**Background**

A university robotics laboratory studies how very small machines can inspect and sample in still, shallow water without disturbing it. It needs a miniature multi-legged walking robot that works under water on a tether. The robot must stand tall to straddle an object and lie low to pass under a ledge. It should also leave the floor and steer itself while afloat.

**Goals**

- Take two attitudes on command. Standing, it fits within 90 mm long, 35 mm wide and 30 mm high. Lying, it fits within 75 mm wide and 20 mm high, also while it walks. The tether is not counted.
- Standing, straddle an object 20 mm wide and 13 mm high.
- Carry 0.3 g, weighed in water, either beneath the body (objects 20 mm wide) or ahead of it (objects 8 mm wide).
- Walk at 3 mm/s or more when lying and empty, and turn.
- Rest on the floor without power. When empty, rise to the surface in either attitude and sink again, with no air hose.
- Let a technician replace a worn leg actuator without solder or adhesive.

**Constraints**

- Five robots a year.
- Dry mass no more than 3.5 g, without the tether.
- Fresh water at room temperature. Nothing may spin or blow a jet in the water.
- Rated at 6 V. The laboratory's bench supplies give 3 to 8 V. They and the relay controller stand beside the tank, 300 mm from the robot, and may stay there.
- The maker is the laboratory's own workshop. No injection moulds or press tools may be made, and one technician assembles each robot by hand under a microscope.

---

**Legs that move at 6 V without a shaft**

Legs, grippers and a tail need eight independent motions within 3.5 g. Geared motors of 4 mm diameter weigh around half a gram each, so eight would already exceed the limit. Piezo benders need far more than 8 V. I choose bought ionic polymer-metal composite (IPMC) strips, 17 × 3 × 0.2 mm, which bend in water at 3 to 8 V and need no bearing or seal. The mass limit leaves little for a cell and switching, so both stay ashore and fifteen fine wires form the tether.

I take 18 mN at the tip at 4 V and 35 mN at 6 V, with 8 mm of travel at 0.5 Hz. With the bend treated as a hinge 10 mm from the tip, that is 0.18 and 0.35 N mm. These figures carry the whole design and must be measured first.

**Two attitudes from two folds**

A leg is 12.5 mm of free strip plus a 6 mm clip. Fixed hanging legs make the robot 27 mm high, which fails the 20 mm ledge. Fixed spread legs make it about 63 mm wide, which fails the 35 mm limit. Eight separate leg hinges would need eight drives. Instead, four legs hang on each of two side sheets, and each sheet folds as one.

On each side, two drivers stand at x = ±15.5 mm and bend fore and aft. Two supporters stand at x = ±4.5 mm and bend sideways. Standing, the drivers crawl and the supporters grip beneath the body. Lying, the supporters lift the drivers for each step. The middle of each sheet leans 4° inward, so that, lying, the straight supporters reach the floor together with the drivers' lower edges. Two more strips form fingers and one drives the tail.

**Folding with shape memory coils**

When two supporters grip at 6 V, they open a sheet with 2 × 35 mN × 19.4 mm = 1.4 N mm. Hinge film and wiring add about 0.5 N mm. A strip gives 0.35 N mm, so six per side would be needed. Two nickel-titanium coils running from sheet to sheet do it instead: 2 × 0.7 N × 2.4 mm = 3.4 N mm on each sheet, which also covers 0.76 N mm of opening springs.

The coils hook into polyester levers and run in telescoping silicone sleeves, which keep the water round them still. Ribs on both sides of each coil stop the sheets, so the pull does not bow them.

A second pair of coils could open the sheets, but opening would then take current as well. Two torsion bars a side, of 0.15 mm stainless spring wire, do it without power. Each is twisted by 165° when standing and gives 0.38 N mm, at 16 × 0.38 / (π × 0.15³) = 570 MPa in the bar and twice that, 1,140 MPa, in its bent legs. Silicone stays end the opening near 70°. If the robot is pressed flat, they stretch and spring back.

**A hinge that carries copper**

A pin hinge would still need wires across it. A 0.036 mm oriented polyester film wraps a 1.82 mm radius at 0.018 / 1.84 = 1% strain. The tracks that cross the fold are 0.022 mm rolled copper and bow through windows in the film, so they bend at 0.6% and are not stretched. The 0.05 mm foil used elsewhere would see 1.4%. Every track, strip and lead is varnished except at its lands, because bare tracks at opposite poles would dissolve. The foil on all eleven clips has to stay bare and will dissolve too, so its life is to be tested. If that is short, the foil must be gold-plated.

**Clips that open with tweezers**

Soldered or glued strips would fail the replacement goal. Each root lies between two varnished spruce jaws wrapped in copper foil, which are also its terminals. One jaw is glued down. A natural rubber band closes the other.

At 6 V a blocked strip prises with 35 mN × 17.5 mm about the spacer behind the root. The band sits 3 mm from that spacer, so it needs 0.2 N; it gives about 0.7 N.

**Weight in water**

Flooded, I estimate 0.82 g in water. The gas that the legs make at their electrodes lifts an estimated 0.36 g lying and 0.18 g standing, so gas alone cannot raise the robot. Foam would fix the trim for good. A trough of 0.075 mm film under the body holds 23 × 15 × 2 mm = 690 mm³ of air, which leaves about 0.1 g. If these estimates hold, the robot then sinks unpowered and can rise in both attitudes. A syringe adds water through either of two 0.5 mm holes.

**Carrying ahead of the feet**

With 0.3 g at the fingertips and the float flooded, the centre of weight moves to (0.82 × 0.4 + 0.3 × 35.5) / 1.12 = 9.8 mm. That is ahead of the supporters, which end at 6 mm, but behind the front drivers at 15.5 mm. Full of air, 0.08 g there would bring the centre to the front drivers, so the float must be flooded first. From 0.05 g the controller changes gait: one side steps while the other side's drivers stand, then all four sweep back together. I accept the slower walk rather than add ballast.

**Making five a year**

With no injection moulds or press tools allowed, nearly everything is laser-cut from flat stock: clear polyester for layers, sheets, ribs, levers and fin, copper foil for wiring, silicone sheet for stays. Bends are made afterwards, so every such piece must unfold flat. Jaws are sawn and milled. Bands and sleeves are cut from tube, and the torsion bars are bent from wire. Strips, coils and No. 10 staples are bought.

**Assembly and service**

1. Glue the ribs into the lower layer and the float between them.
2. Lay tracks and fold films, then glue and staple the side sheets.
3. Add the crossing strips, the upper layer and its tracks.
4. Fit torsion bars and stays, then hook the coils in from below.
5. Glue the held jaws, solder the tether, and cover the joints in the middle with epoxy and the one at the rear with varnish.
6. Lay in the wet strips, close the bands, then add fin and flags.

The white jumpers to the supporters' outer jaws are tucked under the bands, and the coil feeds hang in loops that the fold draws out. A leg strip is changed by lifting its band. The tail strip also needs new fin tapes. That one technician can do all the assembly by hand isn't shown until a first robot is built.

**Check against the brief**

- **Two attitudes on command:** to be tested, since closing and opening both rest on estimated moments.
- **Standing size:** met. It is 78 mm long (limit 90), about 32 mm wide with the supporters swung out by 24° (limit 35, reached only at about 34°), and up to 27.4 mm high over the fin, with the supporters straight (limit 30).
- **Lying size:** width met, at about 64 mm at most against 75 mm. Height is to be tested: it is 12.9 mm at 70° and about 18 mm at the top of a step at 65°, but it would exceed 20 mm if a sheet opened to only 55°.
- **Straddling:** met. The lowest fittings between the legs are 15.2 mm up, and 14.3 mm with all drivers swung by 24°, against 13 mm. The straight legs leave over 22 mm, and the clips above them over 20.5 mm, against 20 mm.
- **Dry mass:** estimated at 2.5 g, to be weighed.
- **Payload of 0.3 g:** to be tested. It weighs 3 mN against 35 mN from each blocked strip, but grip falls as the strips close. The legs' wet stiffness under load is also unproven. Objects 8 mm wide do fit between the straight fingertips, which stand 10.3 mm apart.
- **Speed:** to be tested. 8 mm × 0.5 Hz gives 4 mm/s without slip.
- **Turning:** to be tested. Near and far drivers have separate wires.
- **Resting, rising and sinking:** to be tested, since the weight in water and the gas lift are estimates. Standing, only 0.18 − 0.13 = 0.05 g of lift is spare, so above 0.87 g flooded the float must be enlarged.
- **Steering afloat:** to be tested. The fin stiffens the last 7 mm of the tail's 12 mm free length.
- **Supply:** not shown yet. The strips work at 6 V, but the coils in series need an estimated 0.92 A at 6.1 V to rise, which a 6 V supply just misses. A bought step-up and step-down converter in the relay controller, which isn't in the model yet, must therefore make their 7 V rail from a supply set anywhere from 6 to 8 V. At 85% efficiency it would take 7 × 0.92 / (0.85 × 6) = 1.3 A at 6 V. With up to 2 A for the strips, the supply must give 3.3 A, or a second one feeds the converter; the laboratory has still to be asked what current its supplies give. The coils stay in series, since parallel ones would heat unevenly and need more wire at the fold.
- **Still water:** nothing spins. Whether a jet forms is to be tested: each fold moves 2.54 mm² × 9.2 mm = 23 mm³ of water through the flood holes of each pair of sleeves.
- **Leg replacement:** met. Only the band holds a leg strip, and with it off the free jaw swings open on its tape, so nothing is unsoldered or glued.

The weakest point is opening. At 70°, springs and film give 0.48 N mm against 0.44 N mm of wiring drag and cold coils, so a stiff wire could leave a sheet short of its stop. The wiring may drag with 0.48 − 0.19 = 0.29 N mm at most; if more is measured, the jumpers and feeds must be thinner or their loops longer. Standing also takes current all the time.

design.py (build123d, millimetres) builds the pieces and their assembly, and ends with product, the parts list, where each made piece names the folder of its shop programs. Its other words: bodies: what moves as one, the first standing still; joins: how the copies of a body hold; joints: a tree, each at 0 in the pose drawn; stops: copies that meet at the end of a range; loops: pins that close a linkage; springs: their two ends; cables: drawn only; order: each copy with the way it comes from, and how far; show: about six seconds of the product at work; bends: pressed aside as the other moves; yearly: how many are made in a year; spec: the ratings, loads, sizes and flows of such a product; drives: what moves each axis; tools: tool points with their payload; balances: it walks, flies, swims or balances. Part 1 of 2:

FILE: design.py
"""Underwater microrobot: eight legs, two fingers and a tail of IPMC strip, on side sheets that shape memory coils fold under the body."""

import math

from build123d import *


# Stock
FOIL = 0.05  # solid copper foil, glued down
TRACK_T = 0.022  # rolled copper of the tracks that bend with a fold
VARNISH_UM = 20  # clear flexible polyurethane on both faces and the edges of every track, strip and lead, which keeps current out of the water; only their lands are bare
FILM = 0.05  # polyester of the tapes
HINGE_T = 0.036  # oriented polyester of the folds
SHEET = 0.2  # polyester of the second layer
PLATE = 0.3  # polyester of the first layer, the side sheets, the ribs, the levers and the clip spacers
FIN_T = 0.1

# Body: +X points toward the fingers. The pieces of a side are built on the near (-Y) side, and turned half round for the far one.
STAND_H = 21
BODY_L, BODY_W, LOWER_L, LOWER_W = 35, 20, 42, 19
TONGUE_L, TONGUE_W = 2.3, 3  # seats of the finger and tail clips
CHEEK_X, CHEEK_H, CHEEK_R = 0.65, 2.9, 0.3  # a cheek is bent up from each seat, and takes the broad face of the held jaw
BAND_ROOM_X, FINGER_ROOM_W, TAIL_ROOM_W = 19.5, 14.4, 5.4  # the second layer is cut back 0.3 clear of the stretched bands
DECK_Z = STAND_H + SHEET  # top of the second layer
CROSS_Z = DECK_Z + TRACK_T + FILM  # underside of a foil strip that crosses a track on tape
PLATE_Z = CROSS_Z + FOIL
TOP_Z = PLATE_Z + PLATE

# Folds and side sheets
FOLD_R, FOLD_ANGLE, LYING, SIDE_H = 1.8, 90, 70, 3.3
FOLD_LAP, NOTCH_W = 2.3, 4.4  # the fold film's lap on the second layer and its notches for the clips
FOLD_Y, FOLD_Z = LOWER_W / 2, DECK_Z - FOLD_R  # centre of the fold's arc
HINGE_R = FOLD_R + TRACK_T
LAP_L, LAP_W, LAP_T = 0.9, 0.8, 0.03  # solder between a track's tab and the lead to its jaw, on the stiff sheet
SIDE_Y = FOLD_Y + FOLD_R - LAP_T - FOIL  # outer face of a side sheet
INNER_Y, HEM_Z = SIDE_Y - PLATE, FOLD_Z - SIDE_H
APRON_W, APRON_Z, APRON_R, APRON_SLIT = 13, 18.1, 1, 0.3  # the middle of a sheet, which carries the supporters
LEAN = 4  # the apron leans inward: lying, the straight supporters then reach the floor together with the drivers' lower edges
SLOT_W = PLATE + 0.05  # for a rib or a lever, glued in

# IPMC strips
STRIP_L, STRIP_W, STRIP_T, ROOT_L = 17, 3, 0.2, 4.5
BLADE_L = STRIP_L - ROOT_L
ARM_SINK = 0.5  # fingers and tail sit this much deeper in their clips than the legs
CURL, BOW = 80, 30  # degrees of arc in the rear near driver, and in the supporters

# Clips
JAW_L, JAW_W, JAW_T, JAW_R, JAW_END_R = 6, 3.3, 1.5, 0.5, 0.4
CONTACT_L = 3.8
CONTACT_SEAM, PINCH = 0.2, 0.01  # the wrap's seam, and how far each contact sinks into the wet membrane
JAW_OFF = STRIP_T / 2 - PINCH + FOIL + JAW_T / 2  # from the middle of the strip to the middle of a jaw
CLIP = JAW_W + 2 * FOIL  # a clip is square over its foil
SPACER_L, SPACER_W = 1, 2.3  # double-sided tape between the roots, as thick as the strip and both contacts: depth stop, and soft hinge of the free jaw
BAND_L, BAND_W, BAND_R, BAND_BACK = 3, 4.4, 1.1, 0.5
BAND_WALL = 0.7  # the band is 0.4 narrower inside than the clip and squeezes with 0.7 N, over three times what a blocked strip prises with
DRIVER_X, SUPPORTER_X = 15.5, 4.5
LEG_XS = (-DRIVER_X, -SUPPORTER_X, SUPPORTER_X, DRIVER_X)
LEG_Y = SIDE_Y + FOIL + CLIP / 2  # a contact lies on each foil lead
SUPPORTER_LEG_Y = LEG_Y - PINCH
FINGER_X, FINGER_Y, FINGER_SPLAY, TAIL_X = BODY_L / 2, 4, 4, -BODY_L / 2  # roots of the clips on the first layer
ARM_Z = TOP_Z + FOIL + CLIP / 2

# Staples: size No. 10, 8.4 inside the crown, legs of 4.8
STAPLE_L, STAPLE_W, STAPLE_T, MID_STAPLE_X = 9, 0.5, 0.3, 5
STAPLE_CLINCH, STAPLE_BEND, STAPLE_HOLE = 4.1, 0.05, 0.7
STAPLE_Z = BLADE_L + JAW_L + STAPLE_W / 2  # the roots of the jaws are set against the crowns
STAPLE_GRIP = PLATE + FOIL + LAP_T + TRACK_T + HINGE_T
CROWN_XS = (-DRIVER_X, -MID_STAPLE_X, MID_STAPLE_X, DRIVER_X)
STAPLE_XS = [x + way * (STAPLE_L - STAPLE_T) / 2 for x in CROWN_XS for way in (-1, 1)]
NOTCH_Z = BLADE_L + JAW_L - JAW_END_R / 2  # the film runs on under the rounded roots, so that no crown overhangs bare copper

# Tracks between the layers
TRACK_W, TAB_W = 1.2, 2
TRACK_END_Z = FOLD_Z - LAP_L
TAB_ROOM = 0.2  # each side of the tabs, in the fold film's windows
DRIVER_Y, COMMON_Y, SUPPORTER_Y = 3.6, 6.4, 8.8
REAR_END_X, FRONT_END_X, STEM_X, BRANCH_X = -3.2, -0.4, -1.8, 3.2
SHORT_STRIP, LONG_STRIP, TAPE_L, TAPE_W = 6, 8.4, 3.6, 2.2
END_JAW_X, MID_JAW_X = DRIVER_X + JAW_OFF, DRIVER_X - JAW_OFF
SHORT_TRACK = (DRIVER_Y, -END_JAW_X - TRACK_W / 2, REAR_END_X, [-END_JAW_X], TRACK_W)
LONG_TRACK = (DRIVER_Y, FRONT_END_X, END_JAW_X + TRACK_W / 2, [END_JAW_X], TRACK_W)
COMMON_TRACK = (COMMON_Y, -MID_JAW_X - TRACK_W / 2, MID_JAW_X + TRACK_W / 2, [-MID_JAW_X, MID_JAW_X], TRACK_W)
SUPPORTER_TRACK = (SUPPORTER_Y, -SUPPORTER_X - TAB_W / 2, SUPPORTER_X + TAB_W / 2, [-SUPPORTER_X, SUPPORTER_X], TAB_W)
WINDOWS = [(x, (TAB_W if abs(x) == SUPPORTER_X else 2 * JAW_OFF + TRACK_W) + 2 * TAB_ROOM) for x in LEG_XS]

# Tracks on the first layer
FEED_X, FEED_Y, OUTER_BAR_X, INNER_BAR_X = 6, 1.1, 13.2, 15.8
ARM_TAB, TAIL_TRACK_L = 5.5, 13  # the tabs run under the jaws to the contacts
PAD_X = -3.8  # middle of the jumpers' pad

# Solder joints, each with the piece that it sits on
BEAD_D, BEAD_H, BEAD_HOLE, JOINT_X, JOINT_Y = 1.4, 0.6, 1.6, 5.6, 1.8
TAIL_JOINT_X = TAIL_X - ARM_TAB + TAIL_TRACK_L - BEAD_D / 2
PAD_HALF = (LONG_STRIP - BEAD_D) / 2
LOW_JOINTS = {  # reached through holes in the first layer
    "driver D": ((-JOINT_X, -DRIVER_Y, DECK_Z + TRACK_T), "Short driver track-1"),
    "driver A": ((JOINT_X, -DRIVER_Y, DECK_Z + TRACK_T), "Long driver track-1"),
    "driver E": ((JOINT_X, DRIVER_Y, DECK_Z + TRACK_T), "Short driver track-2"),
    "driver H": ((-DRIVER_X, DRIVER_Y, DECK_Z + TRACK_T), "Long driver track-2"),
    "near common": ((BRANCH_X, -JOINT_Y, PLATE_Z), "Short foil strip-1"),
    "far common": ((-BRANCH_X, JOINT_Y, PLATE_Z), "Short foil strip-2"),
    "near supporters": ((STEM_X, -JOINT_Y, PLATE_Z), "Long foil strip-1"),
    "far supporters": ((-STEM_X, JOINT_Y, PLATE_Z), "Long foil strip-2"),
}
JOINTS = LOW_JOINTS | {
    "tail near": ((TAIL_JOINT_X, -JAW_OFF, TOP_Z + FOIL), "Tail track-1"),
    "tail far": ((TAIL_JOINT_X, JAW_OFF, TOP_Z + FOIL), "Tail track-2"),
    "fingers inner": ((FEED_X + BEAD_D, -FEED_Y, TOP_Z + FOIL), "Short foil strip-3"),
    "fingers outer": ((FEED_X + BEAD_D, FEED_Y, TOP_Z + FOIL), "Outer finger track-1"),
    "rear jumpers": ((PAD_X - PAD_HALF, 0, TOP_Z + FOIL), "Long foil strip-3"),
    "front jumpers": ((PAD_X + PAD_HALF, 0, TOP_Z + FOIL), "Long foil strip-3"),
}
DROPS = [  # of the coating: x, y, radius on the first layer, height
    (-9.8, 0, 2.9, 1.8), (-7.4, 2.2, 2.8, 1.7), (-5.7, -3, 2.8, 1.5), (-6, 0, 3.3, 2.2), (-3, 2, 3.1, 2), (-2.4, -1.6, 2.9, 1.9),
    (0.3, 0.6, 3.5, 2.5), (2.8, -1.3, 2.7, 1.8), (4.9, 2.6, 2.7, 1.6), (5.6, -2.6, 2.2, 1.3), (6.6, 0, 2.9, 1.9),
    (-10.6, -2.2, 1.4, 1), (-8.2, -2.3, 1.6, 1.4), (-6.8, -4.8, 1.3, 0.9), (-4.2, -4.4, 1.4, 1.1), (-0.8, 3.9, 1.6, 1.2), (7.6, -2, 1.4, 1.1),
]

# Levers: each is half-lapped on its sheet, with the coil's eye inside and the seat of a driver's held jaw outside
LEVER_X = DRIVER_X - CLIP / 2 - PLATE / 2
EYE_IN, EYE_Z = 1.5, 17  # the coil's crank is 2.4 standing, where the sheet turns about the end of the film's wrap, and 2.8 lying
EYE_Y = INNER_Y - EYE_IN
EYE_D, EYE_BOSS, LEVER_TOP_Z = 0.3, 1, 18.3
EYE_SLOT, SLANT = 0.2, 25  # the coil's loop and the spring's bar go in by slanting slots that point away from every pull
LEVER_END_Y, HALF_LAP_Z, HOOK_HOLE = LEG_Y + JAW_W / 2 - JAW_R, HEM_Z + 1.1, 0.3
LEVER_SEAT = (INNER_Y - 0.65, 17.85)  # y and z of the return spring's bar

# Ribs: the fold films wrap their shoulders, the sheets stop on their prongs, and their tenons dowel both layers and the films
RIB_X, RIB_Z, PRONG_Z, RIB_NECK_Y, SHOULDER_Z = 11.75, 17, 17.65, 9.8, 19.55
RIB_XS = (RIB_X, -RIB_X, DRIVER_X, -DRIVER_X)  # one on each side of a coil, so that its pull doesn't bow the sheets
TENON_Y, TENON_W, TENON_PLAY, LEAD_IN = 8.4, 1, 0.1, 0.1
RIB_SEAT_Y, RIB_SEAT_ZS, RIB_TOE_Z = 9.1, (19.2, 18.5), 20.4  # an open slot for the bar of a right and of a left return spring, and a hole for the toe
RIB_LEAD_Z = 20.2  # hole for a coil's feed
MORTISES = [(x, y) for x in RIB_XS for y in (-TENON_Y, TENON_Y)]

# Return springs: torsion bars, each from a lever to the inner rib at the other end of the body
SPRING_D, SPRING_R = 0.15, 0.3
RIB_OUT, RIB_TOE = 0.6, 1.4  # the hook behind the rib
LEVER_OUT, SHEET_TOE, SHEET_TOE_Z = 1.1, 0.7, 16.4  # the open end behind the lever; its toe only lies on the sheet
SPRING_TWIST = 165  # from the free shape to standing: 0.38 N mm, 570 MPa in the bar and 1140 in its legs

# Stays: flat links of clear 80 Shore silicone, 0.3 N/mm. Each straddles an inner rib, with one end in an ear of the sheet and the other in the rib's slot
STAY_L, STAY_W, STAY_T, STAY_WEB, STAY_SLIT = 8, 1.4, 0.3, 0.5, 0.5  # the length lies between the middles of the end webs
STAY_Z, STAY_SLOT, STAY_GATE = 17.8, 0.5, 0.2  # a web is stretched thin to pass a gate, and is then captive
STAY_MEETS = 65  # the fold's angle at which the web meets the slot's end; film and stay then give the rest of the lying angle
EAR_IN, EAR_Z, EAR_H, EAR_EYE = 1.8, 15.9, 1.4, 0.65
EAR_R, EAR_ROOT, EAR_RELIEF = 0.3, 0.8, 0.3
EAR_X, EAR_Y = RIB_X + PLATE / 2 + EAR_R, INNER_Y - EAR_IN  # where the ear turns inward, and its eye
EAR_ROOM = 3.2  # the sheet is cut away this far, round the ear's blank

# Shape memory drive, with a terminal's sizes taken from the eye along the coil
COIL_D, COIL_WIRE = 0.85, 0.2  # 52 turns, 0.34 N/mm when hot; free, it is trained to 10.4 hot and 21.5 cold; it is 12.6 standing and 21.8 lying
COIL_TAIL_D = 0.19  # the ends are scraped bright for the crimps
CRIMP_D, CRIMP_BORE, CRIMP_AT, CRIMP_L = 0.9, 0.6, 1.7, 0.9
IN_CRIMP = 0.2  # the coil's tail, the lead and the loop's two ends lie this far from the crimp's axis
LINE_D, LOOP_W, LOOP_L = 0.15, 0.7, 1.2  # fluorocarbon line
SEAL_AT, COLLAR_END, SEAL_END = 1.5, 2.7, 3.1  # the seal clears the hook by 0.4 as the loop goes up the slot
COIL_L = 2 * (EYE_Y - SEAL_END)
INNER_BORE, OUTER_BORE, SLEEVE_WALL = 1.2, 1.8, 0.2
COLLAR_D, SPIGOT_D = 1.6, 0.9  # under the bores: room for the bond at a sleeve's blind end, and for its free end to run on over the other seal
INNER_SLEEVE_L, OUTER_SLEEVE_L = 12.8, 14.4  # they still overlap by 3.4 lying, and by 1.8 flat
FLOOD_D = 0.5  # through both walls of a sleeve, right at its blind end
INNER_FLOOD, OUTER_FLOOD = SEAL_END - COLLAR_END + FLOOD_D / 2, COLLAR_END - SEAL_AT + FLOOD_D / 2
LEAD_HOLE, REAR_LEAD, FRONT_LEAD = 0.5, (-18, 7), ((OUTER_BAR_X + INNER_BAR_X) / 2, 0.5)

# Float: a trough of clear film that trims the weight in water. The second layer is its lid and the inner ribs are its ends
FLOAT_W, FLOAT_H, FLOAT_T, FLOAT_R = 15, 2, 0.075, 0.3  # inside, it holds 700 mm3; its rims lie flush with the second layer's sides
FLOAT_PLAY = 0.2  # between the ribs, filled with glue
FLOAT_L = 2 * RIB_X - PLATE - FLOAT_PLAY
FLOAT_HOLES = [(way * 10.5, way * 6) for way in (-1, 1)]  # flood holes take a syringe and let the depth's pressure in; surface tension keeps the air in at any tilt

# Fin, from its lower front corner toward the forked tip
FIN_X, FIN_Z = -28.5, ARM_Z - STRIP_W / 2
FIN_L, FIN_H, FIN_STEP, FIN_WAIST, FIN_SHOULDER, FIN_TIP, FIN_FORK = 14, 5, 4.5, 4, 10, 2, 2.5
SMALL_TAPE_L = 3
FLAP_L, FLAP_DROP = FIN_SHOULDER - SMALL_TAPE_L - FIN_STEP, 0.3  # the small tape's near half runs on over the strip's end, with a sloping edge
LARGE_TAPE = (FIN_STEP, FIN_H, FIN_T + STRIP_T)
SMALL_TAPE = (SMALL_TAPE_L, FIN_WAIST, FIN_T)

# Wires and their flags
WIRE_D, SMA_WIRE_D = 0.1, 0.2  # 7 and 30 strands of 0.03 enamelled copper
JUMPER_D, BUNDLE_D, FLAG_W, FLAG_L, LEAD_FLAG_L = 0.4, 0.4, 2, 5.5, 10
FLAG_GLUE = 0.02  # between the halves of a flag
TETHER_FLAG, LEAD_FLAG = (FLAG_L, BUNDLE_D / 2), (LEAD_FLAG_L, SMA_WIRE_D / 2)
FLAG_AT, FLAG_WAY, FLAG_SPREAD = (4.9, 1.8, 24.6), (4, 1, 3.5), (-3, 1, 2)
LEAD_FLAG_AT, LEAD_FLAG_WAY, LEAD_FLAG_SPREAD = (-10, 7.5, 28), (10, -2.5, 0), (0, 1, 2)

ARMS = {"finger I": (FINGER_X, -FINGER_Y, -FINGER_SPLAY), "finger J": (FINGER_X, FINGER_Y, FINGER_SPLAY), "tail K": (TAIL_X, 0, 180)}
CHEEK_SIDES = {"finger I": -1, "finger J": 1, "tail K": -1}  # seen along the arm, 1 is the left
CHEEK_Y = CLIP / 2 - PINCH - CHEEK_R  # where the seat turns up
PIVOT = (HINGE_R + HINGE_T / 2) * math.radians(FOLD_ANGLE) / 2  # the film unrolls; a hinge at half its arc's length gives the same two ends
NEAR_FOLD = Axis((0, -FOLD_Y - PIVOT, FOLD_Z + PIVOT), (-1, 0, 0))
EAR_MET = Vector(Vertex(0, -EAR_Y, EAR_Z).rotate(NEAR_FOLD, STAY_MEETS))
STAY_END_Y = round(-EAR_MET.Y - math.sqrt(STAY_L**2 - (STAY_Z - EAR_MET.Z) ** 2) + STAY_WEB / 2, 2)  # end of the rib's slot
STAY_RISE = math.degrees(math.asin((STAY_Z - EAR_Z) / STAY_L))  # standing

ON_BASE = (Align.CENTER, Align.MIN)
HANGING = (Align.CENTER, Align.MAX)
CORNER = (Align.MIN, Align.MIN)
FORWARD = (Align.MIN, Align.CENTER)


def fold_section(radius, thickness, lap, bottom):
    """A film that runs off the body, round the near fold and down to the height bottom."""
    with BuildSketch(Plane.YZ) as section:
        with Locations((-FOLD_Y, FOLD_Z)):
            Circle(radius + thickness)
            Circle(radius, mode=Mode.SUBTRACT)
            Rectangle(2 * radius, 2 * radius, align=(Align.MAX, Align.MIN), mode=Mode.INTERSECT)
        with Locations((-FOLD_Y - radius, FOLD_Z)):
            Rectangle(thickness, FOLD_Z - bottom, align=(Align.MAX, Align.MAX))
        with Locations((-FOLD_Y, FOLD_Z + radius)):
            Rectangle(lap, thickness, align=CORNER)
    return section.sketch


def apron_section(inside, thickness, top, length):
    """A strip that hangs from the height top, this far outside the near sheet's inner face, and follows the apron for length below the crease."""
    middle = inside + thickness / 2
    with BuildSketch(Plane.YZ) as section:
        with BuildLine():
            plumb = Line((-INNER_Y - middle, top), (-INNER_Y - middle, APRON_Z))
            crease = JernArc(plumb @ 1, plumb % 1, APRON_R + middle, LEAN)
            PolarLine(crease @ 1, length - crease.length, LEAN - 90)
        trace(line_width=thickness)
    return section.sketch


def first_layer_outline():
    """The plate and its three seats, up to where their cheeks turn up."""
    with BuildSketch() as outline:
        Rectangle(BODY_L, BODY_W)
        for name, (x, y, turn) in ARMS.items():
            with Locations(Location((x, y), turn) * Pos(0, CHEEK_SIDES[name] * (CHEEK_Y - TONGUE_W / 2))):
                Rectangle(2 * TONGUE_L, TONGUE_W)
        with Locations(*[at[:2] for at, _ in LOW_JOINTS.values()]):
            Circle(BEAD_HOLE / 2, mode=Mode.SUBTRACT)
        with Locations(FRONT_LEAD):
            Circle(LEAD_HOLE / 2, mode=Mode.SUBTRACT)
        with Locations(*MORTISES):
            Rectangle(SLOT_W, TENON_W + TENON_PLAY, mode=Mode.SUBTRACT)
    return outline.sketch


def make_first_layer():
    with BuildPart() as layer:
        extrude(first_layer_outline(), amount=PLATE)
        for name, (x, y, turn) in ARMS.items():
            way = CHEEK_SIDES[name]
            with BuildSketch(Plane(Location((x, y), turn) * Plane.YZ.offset(CHEEK_X).location)):
                with BuildLine():
                    root = JernArc((way * CHEEK_Y, PLATE / 2), (way, 0), CHEEK_R + PLATE / 2, way * 90)
                    PolarLine(root @ 1, CHEEK_H - CHEEK_R, 90)
                trace(line_width=PLATE)
            extrude(amount=TONGUE_L - CHEEK_X, dir=Vector(1, 0, 0).rotate(Axis.Z, turn))
    return layer.part


def make_second_layer():
    with BuildPart() as layer:
        with BuildSketch():
            Rectangle(LOWER_L, LOWER_W)
            for way, width in ((1, FINGER_ROOM_W), (-1, TAIL_ROOM_W)):
                with Locations((way * LOWER_L / 2, 0)):
                    Rectangle(LOWER_L - 2 * BAND_ROOM_X, width, mode=Mode.SUBTRACT)
            with Locations(REAR_LEAD, FRONT_LEAD):
                Circle(LEAD_HOLE / 2, mode=Mode.SUBTRACT)
            with Locations(*MORTISES):
                Rectangle(SLOT_W, TENON_W + TENON_PLAY, mode=Mode.SUBTRACT)
        extrude(amount=SHEET)
    return layer.part


def make_rib():
    """Lies flat: X runs across the body, and Y up from the body's underside."""
    with BuildPart() as rib:
        with BuildSketch():
            with Locations((FOLD_Y, FOLD_Z - STAND_H)):
                Circle(HINGE_R)
            with Locations((FOLD_Y + TENON_PLAY / 2, SHOULDER_Z - STAND_H)):
                Rectangle(HINGE_R, HINGE_R, align=CORNER, mode=Mode.INTERSECT)
            Rectangle(RIB_NECK_Y, STAND_H - RIB_Z, align=(Align.MIN, Align.MAX))
            with Locations((0, RIB_Z - STAND_H)):
                Rectangle(INNER_Y, PRONG_Z - RIB_Z, align=CORNER)
            with Locations((TENON_Y, 0)):
                Rectangle(TENON_W, TOP_Z - STAND_H, align=ON_BASE)
            chamfer(vertices().group_by(Axis.Y)[-1], LEAD_IN)
            with Locations(*[(RIB_SEAT_Y, z - STAND_H) for z in (*RIB_SEAT_ZS, RIB_TOE_Z)]):
                Circle(HOOK_HOLE / 2, mode=Mode.SUBTRACT)
            with Locations(*[(RIB_SEAT_Y, z - STAND_H) for z in RIB_SEAT_ZS]):
                Rectangle(RIB_NECK_Y - RIB_SEAT_Y, HOOK_HOLE, align=FORWARD, mode=Mode.SUBTRACT)
            mirror(about=Plane.YZ)
            with Locations((0, STAY_Z - STAND_H)):
                Rectangle(2 * STAY_END_Y, STAY_SLOT, mode=Mode.SUBTRACT)
                Rectangle(STAY_GATE, STAY_Z - RIB_Z, align=HANGING, mode=Mode.SUBTRACT)
            with Locations((0, RIB_LEAD_Z - STAND_H)):
                Circle(LEAD_HOLE / 2, mode=Mode.SUBTRACT)
        extrude(amount=PLATE)
    return rib.part


def side_sheet_outline():
    """Flat, seen from outside, with its origin in the middle of the edge at the fold; the ears end where they turn inward."""
    with BuildSketch() as outline:
        Rectangle(LOWER_L, SIDE_H, align=HANGING)
        with Locations(*[(way * (EAR_X + EAR_ROOT / 2), EAR_Z - FOLD_Z) for way in (-1, 1)]):
            Rectangle(EAR_ROOT, EAR_H)
        with Locations(*[(way * (EAR_X - EAR_ROOM / 2), EAR_Z + EAR_H / 2 + EAR_RELIEF - FOLD_Z) for way in (-1, 1)]):
            Rectangle(EAR_ROOM, SIDE_H, align=HANGING, mode=Mode.SUBTRACT)
        with Locations(*[(x, STAPLE_Z - FOLD_Z) for x in STAPLE_XS]):
            Circle(STAPLE_HOLE / 2, mode=Mode.SUBTRACT)
        with Locations(*[(x, HALF_LAP_Z - FOLD_Z) for x in (-LEVER_X, LEVER_X)]):
            Rectangle(SLOT_W, SIDE_H, align=HANGING, mode=Mode.SUBTRACT)
        with Locations(*[(way * (APRON_W + APRON_SLIT) / 2, APRON_Z + PLATE / 2 - FOLD_Z) for way in (-1, 1)]):
            Rectangle(APRON_SLIT, SIDE_H, align=HANGING, mode=Mode.SUBTRACT)
    return outline.sketch


def ear_outline(length):
    """An ear from the origin toward +X, with its eye at length and the stay's gate below it."""
    with BuildSketch() as outline:
        Rectangle(length, EAR_H, align=FORWARD)
        with Locations((length, 0)):
            Circle(EAR_H / 2)
            Circle(EAR_EYE / 2, mode=Mode.SUBTRACT)
            Rectangle(STAY_GATE, EAR_H, rotation=SLANT, align=HANGING, mode=Mode.SUBTRACT)
    return outline.sketch


def make_side_sheet():
    outline, apron = side_sheet_outline(), apron_section(0, PLATE, APRON_Z + PLATE / 2, APRON_Z - HEM_Z)
    ear = ear_outline(EAR_IN - EAR_R)
    with BuildPart() as sheet:
        with BuildSketch(Plane((0, -INNER_Y, FOLD_Z), x_dir=(1, 0, 0), z_dir=(0, -1, 0))):
            add(outline)
            with Locations((0, APRON_Z - FOLD_Z)):
                Rectangle(APRON_W + APRON_SLIT, SIDE_H, align=HANGING, mode=Mode.SUBTRACT)
        extrude(amount=PLATE)
        extrude(apron, amount=APRON_W / 2, both=True)
        for way in (-1, 1):
            with BuildSketch(Plane.XY.offset(EAR_Z)):
                with BuildLine():
                    JernArc((way * EAR_X, -INNER_Y - PLATE / 2), (-way, 0), EAR_R + PLATE / 2, -way * 90)
                trace(line_width=PLATE)
            extrude(amount=EAR_H / 2, both=True)
            with BuildSketch(Plane((way * RIB_X, EAR_R - INNER_Y, EAR_Z), x_dir=(0, 1, 0), z_dir=(1, 0, 0))):
                add(ear)
            extrude(amount=PLATE / 2, both=True)
    return sheet.part


def make_fold_film():
    """The hinge of a side sheet; it also keeps the staples off the tracks. Film and tabs are laid flat, and the tabs bow freely through its windows."""
    with BuildPart() as film:
        extrude(fold_section(HINGE_R, HINGE_T, FOLD_LAP, HEM_Z), amount=LOWER_L / 2, both=True)
        with BuildSketch(Plane.XZ.offset(FOLD_Y)):
            with Locations(*[(x, NOTCH_Z) for x in LEG_XS]):
                Rectangle(NOTCH_W, SIDE_H, align=HANGING)
            with Locations(*[(x, STAPLE_Z) for x in STAPLE_XS]):
                Circle(STAPLE_HOLE / 2)
            for x, width in WINDOWS:
                with Locations((x, FOLD_Z)):
                    Rectangle(width, 2 * FOLD_R, align=ON_BASE)
        extrude(amount=2 * FOLD_R, mode=Mode.SUBTRACT)
        with BuildSketch(Plane.XY.offset(DECK_Z)):
            with Locations((STEM_X, -SUPPORTER_Y - TRACK_W / 2)):  # lets the foil strip down onto the supporter track
                Rectangle(TAPE_W, FOLD_LAP, align=ON_BASE)
            with Locations(*[(x, -TENON_Y) for x in RIB_XS]):
                Rectangle(SLOT_W, TENON_W + TENON_PLAY)
        extrude(amount=SHEET, mode=Mode.SUBTRACT)
    return film.part


def make_staple():
    """Clinched, with the crown bearing on z = 0."""
    with BuildPart() as staple:
        with BuildSketch(Plane.XZ):
            with Locations((0, -STAPLE_GRIP / 2)):
                RectangleRounded(STAPLE_L, STAPLE_GRIP + 2 * STAPLE_T, STAPLE_T + STAPLE_BEND)
                RectangleRounded(STAPLE_L - 2 * STAPLE_T, STAPLE_GRIP, STAPLE_BEND, mode=Mode.SUBTRACT)
                Rectangle(STAPLE_L - 2 * STAPLE_CLINCH, STAPLE_L, align=HANGING, mode=Mode.SUBTRACT)
        extrude(amount=STAPLE_W / 2, both=True)
    return staple.part


def folded_track(y, x0, x1, tabs, width):
    """A track along the body from x0 to x1, with a tab over the fold at each x of tabs."""
    section = fold_section(FOLD_R, TRACK_T, FOLD_Y - y, TRACK_END_Z)
    with BuildPart() as track:
        with BuildSketch(Plane.XY.offset(DECK_Z)):
            with Locations((x0, -y)):
                Rectangle(x1 - x0, TRACK_W, align=FORWARD)
        extrude(amount=TRACK_T)
        for x in tabs:
            extrude(section.moved(Location((x, 0, 0))), amount=width / 2, both=True)
    return track.part


def make_short_driver_track():
    return folded_track(*SHORT_TRACK)


def make_long_driver_track():
    return folded_track(*LONG_TRACK)


def make_common_track():
    return folded_track(*COMMON_TRACK)


def make_supporter_track():
    return folded_track(*SUPPORTER_TRACK)


def flat_strip(length, width, thickness):
    with BuildPart() as strip:
        with BuildSketch():
            Rectangle(length, width)
        extrude(amount=thickness)
    return strip.part


def make_short_foil_strip():
    return flat_strip(SHORT_STRIP, TRACK_W, FOIL)


def make_long_foil_strip():
    return flat_strip(LONG_STRIP, TRACK_W, FOIL)


def make_supporter_lead():
    """Narrow, so that the jaw is glued to the apron on both sides of it."""
    section = apron_section(PLATE, FOIL, FOLD_Z, SHORT_STRIP - (FOLD_Z - APRON_Z))
    with BuildPart() as lead:
        extrude(section, amount=LAP_W / 2, both=True)
    return lead.part


def make_solder_lap():
    return flat_strip(LAP_W, LAP_L, LAP_T)


def make_tail_track():
    return flat_strip(TAIL_TRACK_L, TRACK_W, FOIL)


def make_crossover_tape():
    return flat_strip(TAPE_L, TAPE_W, FILM)


def finger_track(bar_x, jaw_y, fed):
    """A bar across the body with an arm under the like jaw of each finger, so that the fingers move as mirror images."""
    splay = math.tan(math.radians(FINGER_SPLAY))
    root, end = jaw_y + (bar_x - FINGER_X) * splay, jaw_y + ARM_TAB * splay
    back, tip, half = bar_x - TRACK_W / 2, FINGER_X + ARM_TAB, TRACK_W / 2
    with BuildPart() as track:
        with BuildSketch():
            Polygon((back, root - half), (tip, end - half), (tip, end + half), (back, root + half), align=None)
            mirror(about=Plane.XZ)
            with Locations((bar_x, 0)):
                Rectangle(TRACK_W, 2 * root)
            if fed:
                with Locations((FEED_X, FEED_Y)):
                    Rectangle(bar_x - FEED_X, TRACK_W, align=FORWARD)
        extrude(amount=FOIL)
    return track.part


def make_outer_finger_track():
    return finger_track(OUTER_BAR_X, FINGER_Y + JAW_OFF, fed=True)


def make_inner_finger_track():
    return finger_track(INNER_BAR_X, FINGER_Y - JAW_OFF, fed=False)


def make_jaw():
    """The mouth is at z = 0 and the rounded root above it; the grain runs along Z."""
    with BuildPart() as jaw:
        with BuildSketch():
            RectangleRounded(JAW_W, JAW_T, JAW_R)
        extrude(amount=JAW_L)
        fillet(jaw.edges().group_by(Axis.Z)[-1], JAW_END_R)
    return jaw.part


def make_contact():
    """Foil wrapped round the mouth of a jaw, with its seam away from the strip."""
    with BuildPart() as contact:
        with BuildSketch():
            RectangleRounded(JAW_W + 2 * FOIL, JAW_T + 2 * FOIL, JAW_R + FOIL)
            RectangleRounded(JAW_W, JAW_T, JAW_R, mode=Mode.SUBTRACT)
            Rectangle(CONTACT_SEAM, JAW_T, align=ON_BASE, mode=Mode.SUBTRACT)
        extrude(amount=CONTACT_L)
    return contact.part


def make_clip_spacer():
    return flat_strip(SPACER_W, SPACER_L, PLATE)


def make_band():
    """Stretched over both jaws, it squeezes their contacts onto the strip, and the foil leads onto the contacts."""
    with BuildPart() as band:  # a slice of round tube of the same girth, drawn and cut square as it sits
        with BuildSketch():
            RectangleRounded(BAND_W, BAND_W, BAND_R)
            RectangleRounded(BAND_W - 2 * BAND_WALL, BAND_W - 2 * BAND_WALL, BAND_R - BAND_WALL, mode=Mode.SUBTRACT)
        extrude(amount=BAND_L)
    return band.part


def make_ipmc_root():
    """An IPMC actuator is one strip. This is its fixed part, between the jaws."""
    return flat_strip(STRIP_W, STRIP_T, ROOT_L)


def blade(arc):
    """The moving part of a strip: it hangs from z = 0 and bends toward -Y through the angle arc."""
    with BuildPart() as strip:
        with BuildSketch():
            Rectangle(STRIP_W, STRIP_T)
        if arc:
            revolve(axis=Axis((0, -BLADE_L / math.radians(arc), 0), (-1, 0, 0)), revolution_arc=arc)
        else:
            extrude(amount=-BLADE_L)
    return strip.part


def make_ipmc_blade():
    return blade(0)


def make_bowed_ipmc_blade():
    return blade(BOW)


def make_curled_ipmc_blade():
    return blade(CURL)


def make_sma_lever():
    """Lies flat, with the eye at its origin: X points into the body, and Y up."""
    def spot(y, z):
        return EYE_Y - y, z - EYE_Z

    (root, bottom), top, touch = spot(LEVER_END_Y, HEM_Z), LEVER_TOP_Z - EYE_Z, EYE_BOSS * math.cos(math.radians(45))
    with BuildPart() as lever:
        with BuildSketch():
            Polygon((root, bottom), (0, bottom), (touch, touch), (2 * touch - top, top), (root, top), align=None)
            Circle(EYE_BOSS)
            Circle(EYE_D / 2, mode=Mode.SUBTRACT)
            Rectangle(EYE_SLOT, SIDE_H, rotation=-SLANT, align=HANGING, mode=Mode.SUBTRACT)
            with Locations(spot(INNER_Y + PLATE / 2, HALF_LAP_Z)):
                Rectangle(SLOT_W, SIDE_H, align=ON_BASE, mode=Mode.SUBTRACT)
            with Locations(spot(*LEVER_SEAT)):
                Circle(HOOK_HOLE / 2, mode=Mode.SUBTRACT)
                Rectangle(HOOK_HOLE, top, rotation=SLANT, align=ON_BASE, mode=Mode.SUBTRACT)
        extrude(amount=PLATE)
    return lever.part


def spring_corners(way):
    """The corners of a near return spring, from its toe on the sheet on that side of X to its toe in the other rib. The two bars of a side cross at different heights."""
    on_sheet, seat, toe = (INNER_Y - SPRING_D / 2, SHEET_TOE_Z), (RIB_SEAT_Y, RIB_SEAT_ZS[way < 0]), (RIB_SEAT_Y, RIB_TOE_Z)
    lever_x, rib_x = LEVER_X + LEVER_OUT, -RIB_X - RIB_OUT
    route = [(lever_x - SHEET_TOE, on_sheet), (lever_x, on_sheet), (lever_x, LEVER_SEAT), (rib_x, seat), (rib_x, toe), (rib_x + RIB_TOE, toe)]
    return [Vector(way * x, -y, z) for x, (y, z) in route]


def round_wire(corners, radius, across):
    with BuildPart() as piece:
        with BuildLine() as path:
            FilletPolyline(*corners, radius=radius)
        with BuildSketch(Plane(corners[0], z_dir=Vector(corners[1]) - Vector(corners[0]))):
            Circle(across / 2)
        sweep(path=path.line)
    return piece.part


def make_right_return_spring():
    return round_wire(spring_corners(1), SPRING_R, SPRING_D)


def make_left_return_spring():
    return round_wire(spring_corners(-1), SPRING_R, SPRING_D)


def make_stay():
    """Lies flat, along Y from the middle of the web that turns in the sheet's ear."""
    with BuildPart() as stay:
        with BuildSketch():
            with Locations((0, STAY_L / 2)):
                RectangleRounded(STAY_W, STAY_L + STAY_WEB, STAY_WEB / 2)
                Rectangle(STAY_SLIT, STAY_L - STAY_WEB, mode=Mode.SUBTRACT)
        extrude(amount=STAY_T)
    return stay.part


def make_sma_coil():
    """Hot and short, along Z from eye to eye; a straight tail runs into each crimp."""
    with BuildPart() as coil:
        with BuildSketch(Plane.XY.offset(SEAL_END)):
            Circle(COIL_D / 2)
            Circle(COIL_D / 2 - COIL_WIRE, mode=Mode.SUBTRACT)
        extrude(amount=COIL_L)
        for start in (CRIMP_AT, SEAL_END + COIL_L):
            with BuildSketch(Plane.XY.offset(start)):
                with Locations((0, IN_CRIMP)):
                    Circle(COIL_TAIL_D / 2)
            extrude(amount=SEAL_END - CRIMP_AT)
    return coil.part


def tube(outer, bore, length):
    with BuildPart() as piece:
        with BuildSketch():
            Circle(outer / 2)
            Circle(bore / 2, mode=Mode.SUBTRACT)
        extrude(amount=length)
    return piece.part


def make_sma_crimp():
    """Takes the coil's tail, the lead and both ends of the loop side by side."""
    return tube(CRIMP_D, CRIMP_BORE, CRIMP_L)


def make_sma_loop():
    """Line from the crimp through the lever's eye and back: the coil's pivot, which carries no current."""
    half = [(IN_CRIMP, CRIMP_AT + CRIMP_L), (IN_CRIMP, CRIMP_AT - LINE_D / 2), (LOOP_W / 2, LOOP_L), (LOOP_W / 2, 0)]
    return round_wire([(x, 0, z) for x, z in half] + [(-x, 0, z) for x, z in reversed(half)], LINE_D, LINE_D)


def make_terminal_seal():
    """Cast round a crimp, the bared lead and the scraped tail. The outer sleeve is bonded on its collar, and the inner one on its spigot."""
    loop = make_sma_loop()
    with BuildPart() as seal:
        for across, end in ((COLLAR_D, COLLAR_END), (SPIGOT_D, SEAL_END)):
            with BuildSketch(Plane.XY.offset(SEAL_AT)):
                Circle(across / 2)
            extrude(amount=end - SEAL_AT)
        for y, across, start, end in ((0, CRIMP_D, CRIMP_AT, CRIMP_AT + CRIMP_L), (IN_CRIMP, COIL_TAIL_D, CRIMP_AT, SEAL_END), (-IN_CRIMP, SMA_WIRE_D, SEAL_AT, CRIMP_AT)):
            with BuildSketch(Plane.XY.offset(start)):
                with Locations((0, y)):
                    Circle(across / 2)
            extrude(amount=end - start, mode=Mode.SUBTRACT)
        add(loop, mode=Mode.SUBTRACT)
    return seal.part


def sleeve(bore, length, flood):
    """The two sleeves telescope, and keep the water round the coil still at any length. Both blind ends have flood holes, so that no air stays on the turns."""
    blank = tube(bore + 2 * SLEEVE_WALL, bore, length)
    with BuildPart() as piece:
        add(blank)
        with BuildSketch(Plane.XZ):
            with Locations((0, flood)):
                Circle(FLOOD_D / 2)
        extrude(amount=bore, both=True, mode=Mode.SUBTRACT)
    return piece.part


def make_inner_sleeve():
    return sleeve(INNER_BORE, INNER_SLEEVE_L, INNER_FLOOD)


def make_outer_sleeve():
    return sleeve(OUTER_BORE, OUTER_SLEEVE_L, OUTER_FLOOD)


def make_float():
    """Along X, with the underside of its floor on z = 0."""
    wall, floor, rim = (FLOAT_W + FLOAT_T) / 2, FLOAT_T / 2, FLOAT_H + FLOAT_T / 2
    half = [(wall, floor), (wall, rim), (LOWER_W / 2, rim)]
    with BuildPart() as trough:
        with BuildSketch(Plane.YZ):
            with BuildLine():
                FilletPolyline(*[(-y, z) for y, z in reversed(half)], *half, radius=FLOAT_R + FLOAT_T / 2)
            trace(line_width=FLOAT_T)
        extrude(amount=FLOAT_L / 2, both=True)
        with Locations(*FLOAT_HOLES):
            Hole(FLOOD_D / 2)
    return trough.part


def make_fin():
    with BuildPart() as fin:
        with BuildSketch():
            Polygon((0, 0), (0, FIN_H), (-FIN_STEP, FIN_H), (SMALL_TAPE_L - FIN_SHOULDER, FIN_WAIST), (-FIN_SHOULDER, FIN_WAIST),
                    (-FIN_L, FIN_TIP), (FIN_FORK - FIN_L, FIN_TIP / 2), (-FIN_L, 0), align=None)
        extrude(amount=FIN_T)
    return fin.part


def folded_tape(length, leg, gap):
    """Folded about the X axis over something gap thick; both halves hang down by leg."""
    with BuildPart() as tape:
        with BuildSketch(Plane.YZ):
            Circle(gap / 2 + FILM)
            Rectangle(gap + 2 * FILM, leg, align=HANGING)
            Circle(gap / 2, mode=Mode.SUBTRACT)
            Rectangle(gap, leg, align=HANGING, mode=Mode.SUBTRACT)
        extrude(amount=length)
    return tape.part


def make_large_fin_tape():
    return folded_tape(*LARGE_TAPE)


def flap_outline():
    """Beside the small tape's near half, with Y up from the fold."""
    end = SMALL_TAPE_L + FLAP_L
    with BuildSketch() as outline:
        Polygon((SMALL_TAPE_L, -FIN_WAIST), (end, -FIN_WAIST), (end, STRIP_W - FIN_WAIST), (SMALL_TAPE_L, -FLAP_DROP), align=None)
    return outline.sketch


def make_small_fin_tape():
    folded, flap = folded_tape(*SMALL_TAPE), flap_outline()
    with BuildPart() as tape:
        add(folded)
        with BuildSketch(Plane.XZ.offset(FIN_T / 2)):
            add(flap)
        extrude(amount=FILM)
    return tape.part


def flag_neck(radius):
    """The angle by which a flag wraps its wire beyond half a turn, and how far below the wire its halves then meet."""
    middle = radius + FILM / 2
    angle = math.acos((FILM + FLAG_GLUE) / (2 * middle))
    return math.degrees(angle), 2 * middle * math.sin(angle)


def flag(length, radius):
    """Tape wrapped round a wire on the X axis and stuck to itself below it."""
    middle, (angle, drop) = radius + FILM / 2, flag_neck(radius)
    with BuildPart() as tape:
        with BuildSketch(Plane.YZ):
            with BuildLine():
                back = Line((middle, -FLAG_W), (middle, 0))
                loop = JernArc(back @ 1, back % 1, middle, 180 + angle)
                neck = JernArc(loop @ 1, loop % 1, middle, -angle)
                PolarLine(neck @ 1, FLAG_W - drop, -90)
            trace(line_width=FILM)
        extrude(amount=length)
    return tape.part


def make_tether_flag():
    return flag(*TETHER_FLAG)


def make_lead_flag():
    return flag(*LEAD_FLAG)


def make_solder_joint():
    with BuildPart() as bead:
        with BuildSketch(Plane.XZ):
            Ellipse(BEAD_D / 2, BEAD_H)
            Rectangle(BEAD_D, BEAD_H, align=CORNER, mode=Mode.INTERSECT)
        revolve(axis=Axis.Z)
    return bead.part


def make_coating():
    """Drops of adhesive that have run together over the joints."""
    bead = make_solder_joint()
    with BuildPart() as coating:
        for x, y, radius, height in DROPS:
            ball = (radius**2 + height**2) / (2 * height)
            with Locations((x, y, TOP_Z + height - ball)):
                Sphere(ball)
        split(bisect_by=Plane.XY.offset(TOP_Z + FOIL))
        with Locations(*[at for at, _ in JOINTS.values()]):
            add(bead, mode=Mode.SUBTRACT)
    return coating.part


def flag_place(at, along, spread):
    """The fold of a flag lies along its wire, and its halves stand out toward spread."""
    return Plane(at, x_dir=along, z_dir=Vector(spread).cross(Vector(along)).cross(Vector(along))).location


SIDES = {"near": Rot(0, 0, 0), "far": Rot(0, 0, 180)}
LEGS = {  # side, x as the side is built, turn of the slit
    "driver A": ("near", DRIVER_X, -90), "supporter B": ("near", SUPPORTER_X, 0), "supporter C": ("near", -SUPPORTER_X, 0), "driver D": ("near", -DRIVER_X, -90),
    "driver E": ("far", -DRIVER_X, 90), "supporter F": ("far", -SUPPORTER_X, 0), "supporter G": ("far", SUPPORTER_X, 0), "driver H": ("far", DRIVER_X, 90),
}
SUPPORTERS = [name for name in LEGS if name.startswith("supporter")]
CREASE = Pos(0, APRON_R - INNER_Y, APRON_Z)
APRON = CREASE * Rot(LEAN, 0, 0) * CREASE.inverse() * Pos(0, 0, (APRON_R + PLATE / 2) * math.radians(LEAN))  # from the flat sheet to the leaning apron
# A clip's origin is its mouth; its root lies toward +Z, and its strip bends along Y.
CLIPS = {name: SIDES[side] * (APRON * Pos(x, -SUPPORTER_LEG_Y, BLADE_L) if name in SUPPORTERS else Location((x, -LEG_Y, BLADE_L), (0, 0, turn))) for name, (side, x, turn) in LEGS.items()}
CLIPS |= {name: Location((x, y, ARM_Z), (0, 0, turn)) * Location((JAW_L, 0, 0), (0, -90, 0)) for name, (x, y, turn) in ARMS.items()}
HELD = {name: -1 if x * turn < 0 else 1 for name, (_, x, turn) in LEGS.items()} | CHEEK_SIDES  # the side of its clip's Y on which the glued jaw lies
JAWS = [clip * Rot(0, 0, 90 - 90 * way * HELD[name]) * Pos(0, JAW_OFF, 0) for name, clip in CLIPS.items() for way in (1, -1)]
STRAIGHT = [name for name in CLIPS if name not in (*SUPPORTERS, "driver D")]
BOW_R = BLADE_L / math.radians(BOW)
BOW_LIFT = (CLIPS["supporter B"] * Pos(0, -BOW_R, 0) * Rot(-BOW, 0, 0) * Pos(0, BOW_R + STRIP_T / 2, 0)).position.Z  # the supporters are drawn out by this, to level the feet
STRIPS = {name: clip * Pos(0, 0, ARM_SINK if name in ARMS else -BOW_LIFT if name in SUPPORTERS else 0) for name, clip in CLIPS.items()}
# A lead runs from the fold down to each jaw of a driver, and to the inner jaw of a supporter; the outer one takes a jumper.
DRIVER_LEAD_XS, SUPPORTER_LEAD_XS = (-END_JAW_X, -MID_JAW_X, MID_JAW_X, END_JAW_X), (-SUPPORTER_X, SUPPORTER_X)
COIL_XS = (LEVER_X, -LEVER_X)
# A stay's origin is the eye of its ear, and Y runs along it.
STAYS = {side: [place * Location((x, -EAR_Y, EAR_Z), (STAY_RISE, 0, 0)) for x in RIB_XS[:2]] for side, place in SIDES.items()}

# A terminal's origin is its lever's eye; Z runs along the coil, and Y up.
TERMINALS = [Pos(x, 0, 0) * side * Location((0, -EYE_Y, EYE_Z), (90, 180, 0)) for x in COIL_XS for side in SIDES.values()]
FLAG_PLACE, LEAD_FLAG_PLACE = flag_place(FLAG_AT, FLAG_WAY, FLAG_SPREAD), flag_place(LEAD_FLAG_AT, LEAD_FLAG_WAY, LEAD_FLAG_SPREAD)

if __name__ == "__main__":
    side_sheet, fold_film, staple, rib = make_side_sheet(), make_fold_film(), make_staple(), make_rib()
    supporter_lead, lap, right_spring, left_spring = make_supporter_lead(), make_solder_lap(), make_right_return_spring(), make_left_return_spring()
    short_track, long_track, common_track, supporter_track = make_short_driver_track(), make_long_driver_track(), make_common_track(), make_supporter_track()
    short_foil, long_foil, tail_track, tape, bead = make_short_foil_strip(), make_long_foil_strip(), make_tail_track(), make_crossover_tape(), make_solder_joint()
    jaw, contact, spacer, band = make_jaw(), make_contact(), make_clip_spacer(), make_band()
    root, straight_blade, bowed_blade = make_ipmc_root(), make_ipmc_blade(), make_bowed_ipmc_blade()
    lever, coil, crimp, loop, seal = make_sma_lever(), make_sma_coil(), make_sma_crimp(), make_sma_loop(), make_terminal_seal()
    inner_sleeve, outer_sleeve, stay = make_inner_sleeve(), make_outer_sleeve(), make_stay()
    sides = list(SIDES.values())
    assembly = Compound(children=[
        Location((0, 0, STAND_H)) * make_second_layer(),  # Second layer-1
        Location((0, 0, PLATE_Z)) * make_first_layer(),  # First layer-1
        *[Location((x - PLATE / 2, 0, STAND_H), (90, 90, 0)) * rib for x in RIB_XS],  # Rib
        Location((0, 0, STAND_H - FLOAT_H - FLOAT_T)) * make_float(),  # Float-1
        *[side * side_sheet for side in sides],  # Side sheet
        *[side * fold_film for side in sides],  # Fold film
        *[side * Location((x, -INNER_Y - STAPLE_GRIP, STAPLE_Z), (90, 0, 0)) * staple for side in sides for x in CROWN_XS],  # Staple
        *[side * short_track for side in sides],  # Short driver track
        *[side * long_track for side in sides],  # Long driver track
        *[side * common_track for side in sides],  # Common track
        *[side * supporter_track for side in sides],  # Supporter track
        *[side * Location((STEM_X, -COMMON_Y, DECK_Z + TRACK_T), (0, 0, 90)) * tape for side in sides],  # Crossover tape
        *[side * Location((BRANCH_X, -DRIVER_Y, DECK_Z + TRACK_T)) * tape for side in sides],  # Crossover tape
        Location((OUTER_BAR_X, -FEED_Y - TRACK_W / 2, TOP_Z + FOIL), (0, 0, 90)) * tape,  # Crossover tape-5
        *[side * Location((STEM_X, (LONG_STRIP - TRACK_W) / 2 - SUPPORTER_Y, CROSS_Z), (0, 0, 90)) * long_foil for side in sides],  # Long foil strip
        Location((PAD_X, 0, TOP_Z)) * long_foil,  # Long foil strip-3
        *[side * Location((BRANCH_X, (SHORT_STRIP - TRACK_W) / 2 - COMMON_Y, CROSS_Z), (0, 0, 90)) * short_foil for side in sides],  # Short foil strip
        Location((FEED_X + SHORT_STRIP / 2, -FEED_Y, TOP_Z)) * short_foil,  # Short foil strip-3
        Location((INNER_BAR_X + (TRACK_W - SHORT_STRIP) / 2, -FEED_Y, TOP_Z + FOIL + FILM)) * short_foil,  # Short foil strip-4
        *[side * Location((x, -SIDE_Y, FOLD_Z - SHORT_STRIP / 2), (90, 0, 90)) * short_foil for side in sides for x in DRIVER_LEAD_XS],  # Short foil strip
        *[side * Pos(x, 0, 0) * supporter_lead for side in sides for x in SUPPORTER_LEAD_XS],  # Supporter lead
        *[side * Location((x, -SIDE_Y - FOIL, FOLD_Z - LAP_L / 2), (90, 0, 0)) * lap for side in sides for x in DRIVER_LEAD_XS + SUPPORTER_LEAD_XS],  # Solder lap
        *[Location((TAIL_X - ARM_TAB + TAIL_TRACK_L / 2, y, TOP_Z)) * tail_track for y in (-JAW_OFF, JAW_OFF)],  # Tail track
        Location((0, 0, TOP_Z)) * make_outer_finger_track(),  # Outer finger track-1
        Location((0, 0, TOP_Z)) * make_inner_finger_track(),  # Inner finger track-1
        *[place * jaw for place in JAWS],  # Jaw
        *[place * contact for place in JAWS],  # Contact
        *[place * Location((0, PLATE / 2, ROOT_L + SPACER_L / 2), (90, 0, 0)) * spacer for place in STRIPS.values()],  # Clip spacer
        *[clip * Pos(0, 0, BAND_BACK) * band for clip in CLIPS.values()],  # Band
        *[place * root for place in STRIPS.values()],  # IPMC root
        *[STRIPS[name] * straight_blade for name in STRAIGHT],  # IPMC blade
        *[STRIPS[name] * bowed_blade for name in SUPPORTERS],  # Bowed IPMC blade
        STRIPS["driver D"] * make_curled_ipmc_blade(),  # Curled IPMC blade-1
        *[Pos(x, 0, 0) * side * Location((-PLATE / 2, -EYE_Y, EYE_Z), (90, 90, 0)) * lever for side in sides for x in COIL_XS],  # SMA lever
        *[side * right_spring for side in sides],  # Right return spring
        *[side * left_spring for side in sides],  # Left return spring
        *[place * Pos(0, 0, -STAY_T / 2) * stay for places in STAYS.values() for place in places],  # Stay
        *[place * coil for place in TERMINALS[::2]],  # SMA coil
        *[place * Pos(0, 0, CRIMP_AT) * crimp for place in TERMINALS],  # SMA crimp
        *[place * loop for place in TERMINALS],  # SMA loop
        *[place * seal for place in TERMINALS],  # Terminal seal
        *[place * Pos(0, 0, COLLAR_END) * inner_sleeve for place in TERMINALS[::2]],  # Inner sleeve
        *[place * Pos(0, 0, SEAL_AT) * outer_sleeve for place in TERMINALS[1::2]],  # Outer sleeve
        Location((FIN_X, -STRIP_T / 2, FIN_Z), (90, 0, 0)) * make_fin(),  # Fin-1
        Location((FIN_X - FIN_STEP, -FIN_T / 2, FIN_Z + FIN_H)) * make_large_fin_tape(),  # Large fin tape-1
        Location((FIN_X - FIN_SHOULDER, -(STRIP_T + FIN_T) / 2, FIN_Z + FIN_WAIST)) * make_small_fin_tape(),  # Small fin tape-1
        *[Location(at) * bead for at, _ in JOINTS.values()],  # Solder joint
        make_coating(),  # Coating-1
        FLAG_PLACE * make_tether_flag(),  # Tether flag-1
        LEAD_FLAG_PLACE * make_lead_flag(),  # Lead flag-1
    ])


def made(name, material, finish, **more):
    return {name: {"folder": name.lower().replace(" ", "_"), "material": material, "finish": finish, **more}}


def copies(piece, *numbers):
    return [f"{piece}-{n}" for n in numbers]


def point(place, *at):
    return [round(v, 3) for v in (place * Pos(*at)).position]


def heading(place, *direction):
    return [round(v, 4) for v in (place * Pos(*direction)).position - place.position]


YELLOW = "#d2d648 plastic"
IPMC = {"bought": "IPMC bending actuator 17 x 3 x 0.2, 3 to 8 V", "material": "gold-plated ionomer", "finish": "#94662a plastic"}
BLADE = {**IPMC, "grams": 0.016, "flexible": True}
SMA = "two-way NiTi coil actuator 0.85 x 10.4 with crimped leads and loops, 3 ohm, pulls 0.7 N hot and 0.03 N cold"
SOLDER = {"bought": "solder Sn42Bi58, melts at 138 C", "material": "solder", "finish": "tin"}
pieces = {
    **made("First layer", "PET", "clear"),
    **made("Second layer", "PET", "clear"),
    **made("Rib", "PET", "clear"),
    **made("Float", "PET", "clear"),
    **made("Side sheet", "PET", "clear"),
    **made("Fold film", "PET", "clear", flexible=True),
    **made("Short driver track", "copper", "copper", flexible=True),
    **made("Long driver track", "copper", "copper", flexible=True),
    **made("Common track", "copper", "copper", flexible=True),
    **made("Supporter track", "copper", "copper", flexible=True),
    **made("Short foil strip", "copper", "copper"),
    **made("Long foil strip", "copper", "copper"),
    **made("Supporter lead", "copper", "copper"),
    **made("Tail track", "copper", "copper"),
    **made("Outer finger track", "copper", "copper"),
    **made("Inner finger track", "copper", "copper"),
    **made("Crossover tape", "PET", YELLOW),
    **made("Jaw", "spruce", "#c8a766 varnish"),
    **made("Contact", "copper", "copper"),
    **made("Clip spacer", "PET", "clear"),
    **made("Band", "rubber NR", "#b09a4c rubber"),
    **made("SMA lever", "PET", "clear"),
    **made("Right return spring", "stainless spring steel 301", "stainless steel", flexible=True),
    **made("Left return spring", "stainless spring steel 301", "stainless steel", flexible=True),
    **made("Stay", "silicone", "clear"),
    **made("Inner sleeve", "silicone", "clear"),
    **made("Outer sleeve", "silicone", "clear"),
    **made("Fin", "PET", "clear"),
    **made("Large fin tape", "PET", YELLOW),
    **made("Small fin tape", "PET", YELLOW),
    **made("Tether flag", "PET", YELLOW),
    **made("Lead flag", "PET", YELLOW),
    "IPMC root": {**IPMC, "grams": 0.006},  # root and blade are one uncut strip, and the three blades one article in three positions
    "IPMC blade": BLADE,
    "Bowed IPMC blade": BLADE,
    "Curled IPMC blade": BLADE,
    "SMA coil": {"bought": SMA, "material": "nickel-titanium", "finish": "blackened steel", "grams": 0.022, "flexible": True},
    "SMA crimp": {"bought": SMA, "material": "brass", "finish": "brass", "grams": 0.0027},
    "SMA loop": {"bought": SMA, "material": "fluorocarbon", "finish": "clear", "grams": 0.0002},
    "Terminal seal": {"bought": "clear silicone potting resin", "material": "silicone", "finish": "clear", "grams": 0.0023},
    "Staple": {"bought": "staple No. 10, stainless", "material": "stainless steel 304", "finish": "polished stainless steel", "set": True},
    "Solder joint": {**SOLDER, "grams": 0.005},
    "Solder lap": {**SOLDER, "grams": 0.0002},
    "Coating": {"bought": "clear epoxy potting resin", "material": "resin", "finish": "clear #98957c", "grams": 0.23},
}

BLADES = {name: f"IPMC blade-{n}" for n, name in enumerate(STRAIGHT, 1)} | {name: f"Bowed IPMC blade-{n}" for n, name in enumerate(SUPPORTERS, 1)} | {"driver D": "Curled IPMC blade-1"}
FIN = ["Fin-1", "Large fin tape-1", "Small fin tape-1"]
TOP_TRACKS = ["Tail track-1", "Tail track-2", "Outer finger track-1", "Inner finger track-1", "Long foil strip-3", "Short foil strip-3"]
UP, DOWN = [0, 0, 1], [0, 0, -1]


def put(names, direction=UP, travel=8):
    return {"put": names, "from": direction, "travel": travel}


bodies, joins, joints, drives, stops = {"body": ["Second layer-1"]}, [], [], [], []
loops, springs, bends = [], [], []
RIBS = copies("Rib", 1, 2, 3, 4)
joins += [[rib, layer, "glue"] for rib in RIBS for layer in ("Second layer-1", "First layer-1")]
joins += [["Float-1", seat, "glue"] for seat in ("Second layer-1", *RIBS[:2])]  # clear epoxy, airtight: under both rims, along both ends, and in these ribs' spare feed holes
# Tracks, films and sheets are laid flat over a print of their places, then dressed down over the ribs, where a turn of tape holds them until the staples are in.
# The solder laps, and later the joints, are brushed over with the tracks' varnish.
order = [{"put": ["Second layer-1"]}, put(RIBS, DOWN), put(["Float-1"], DOWN)]
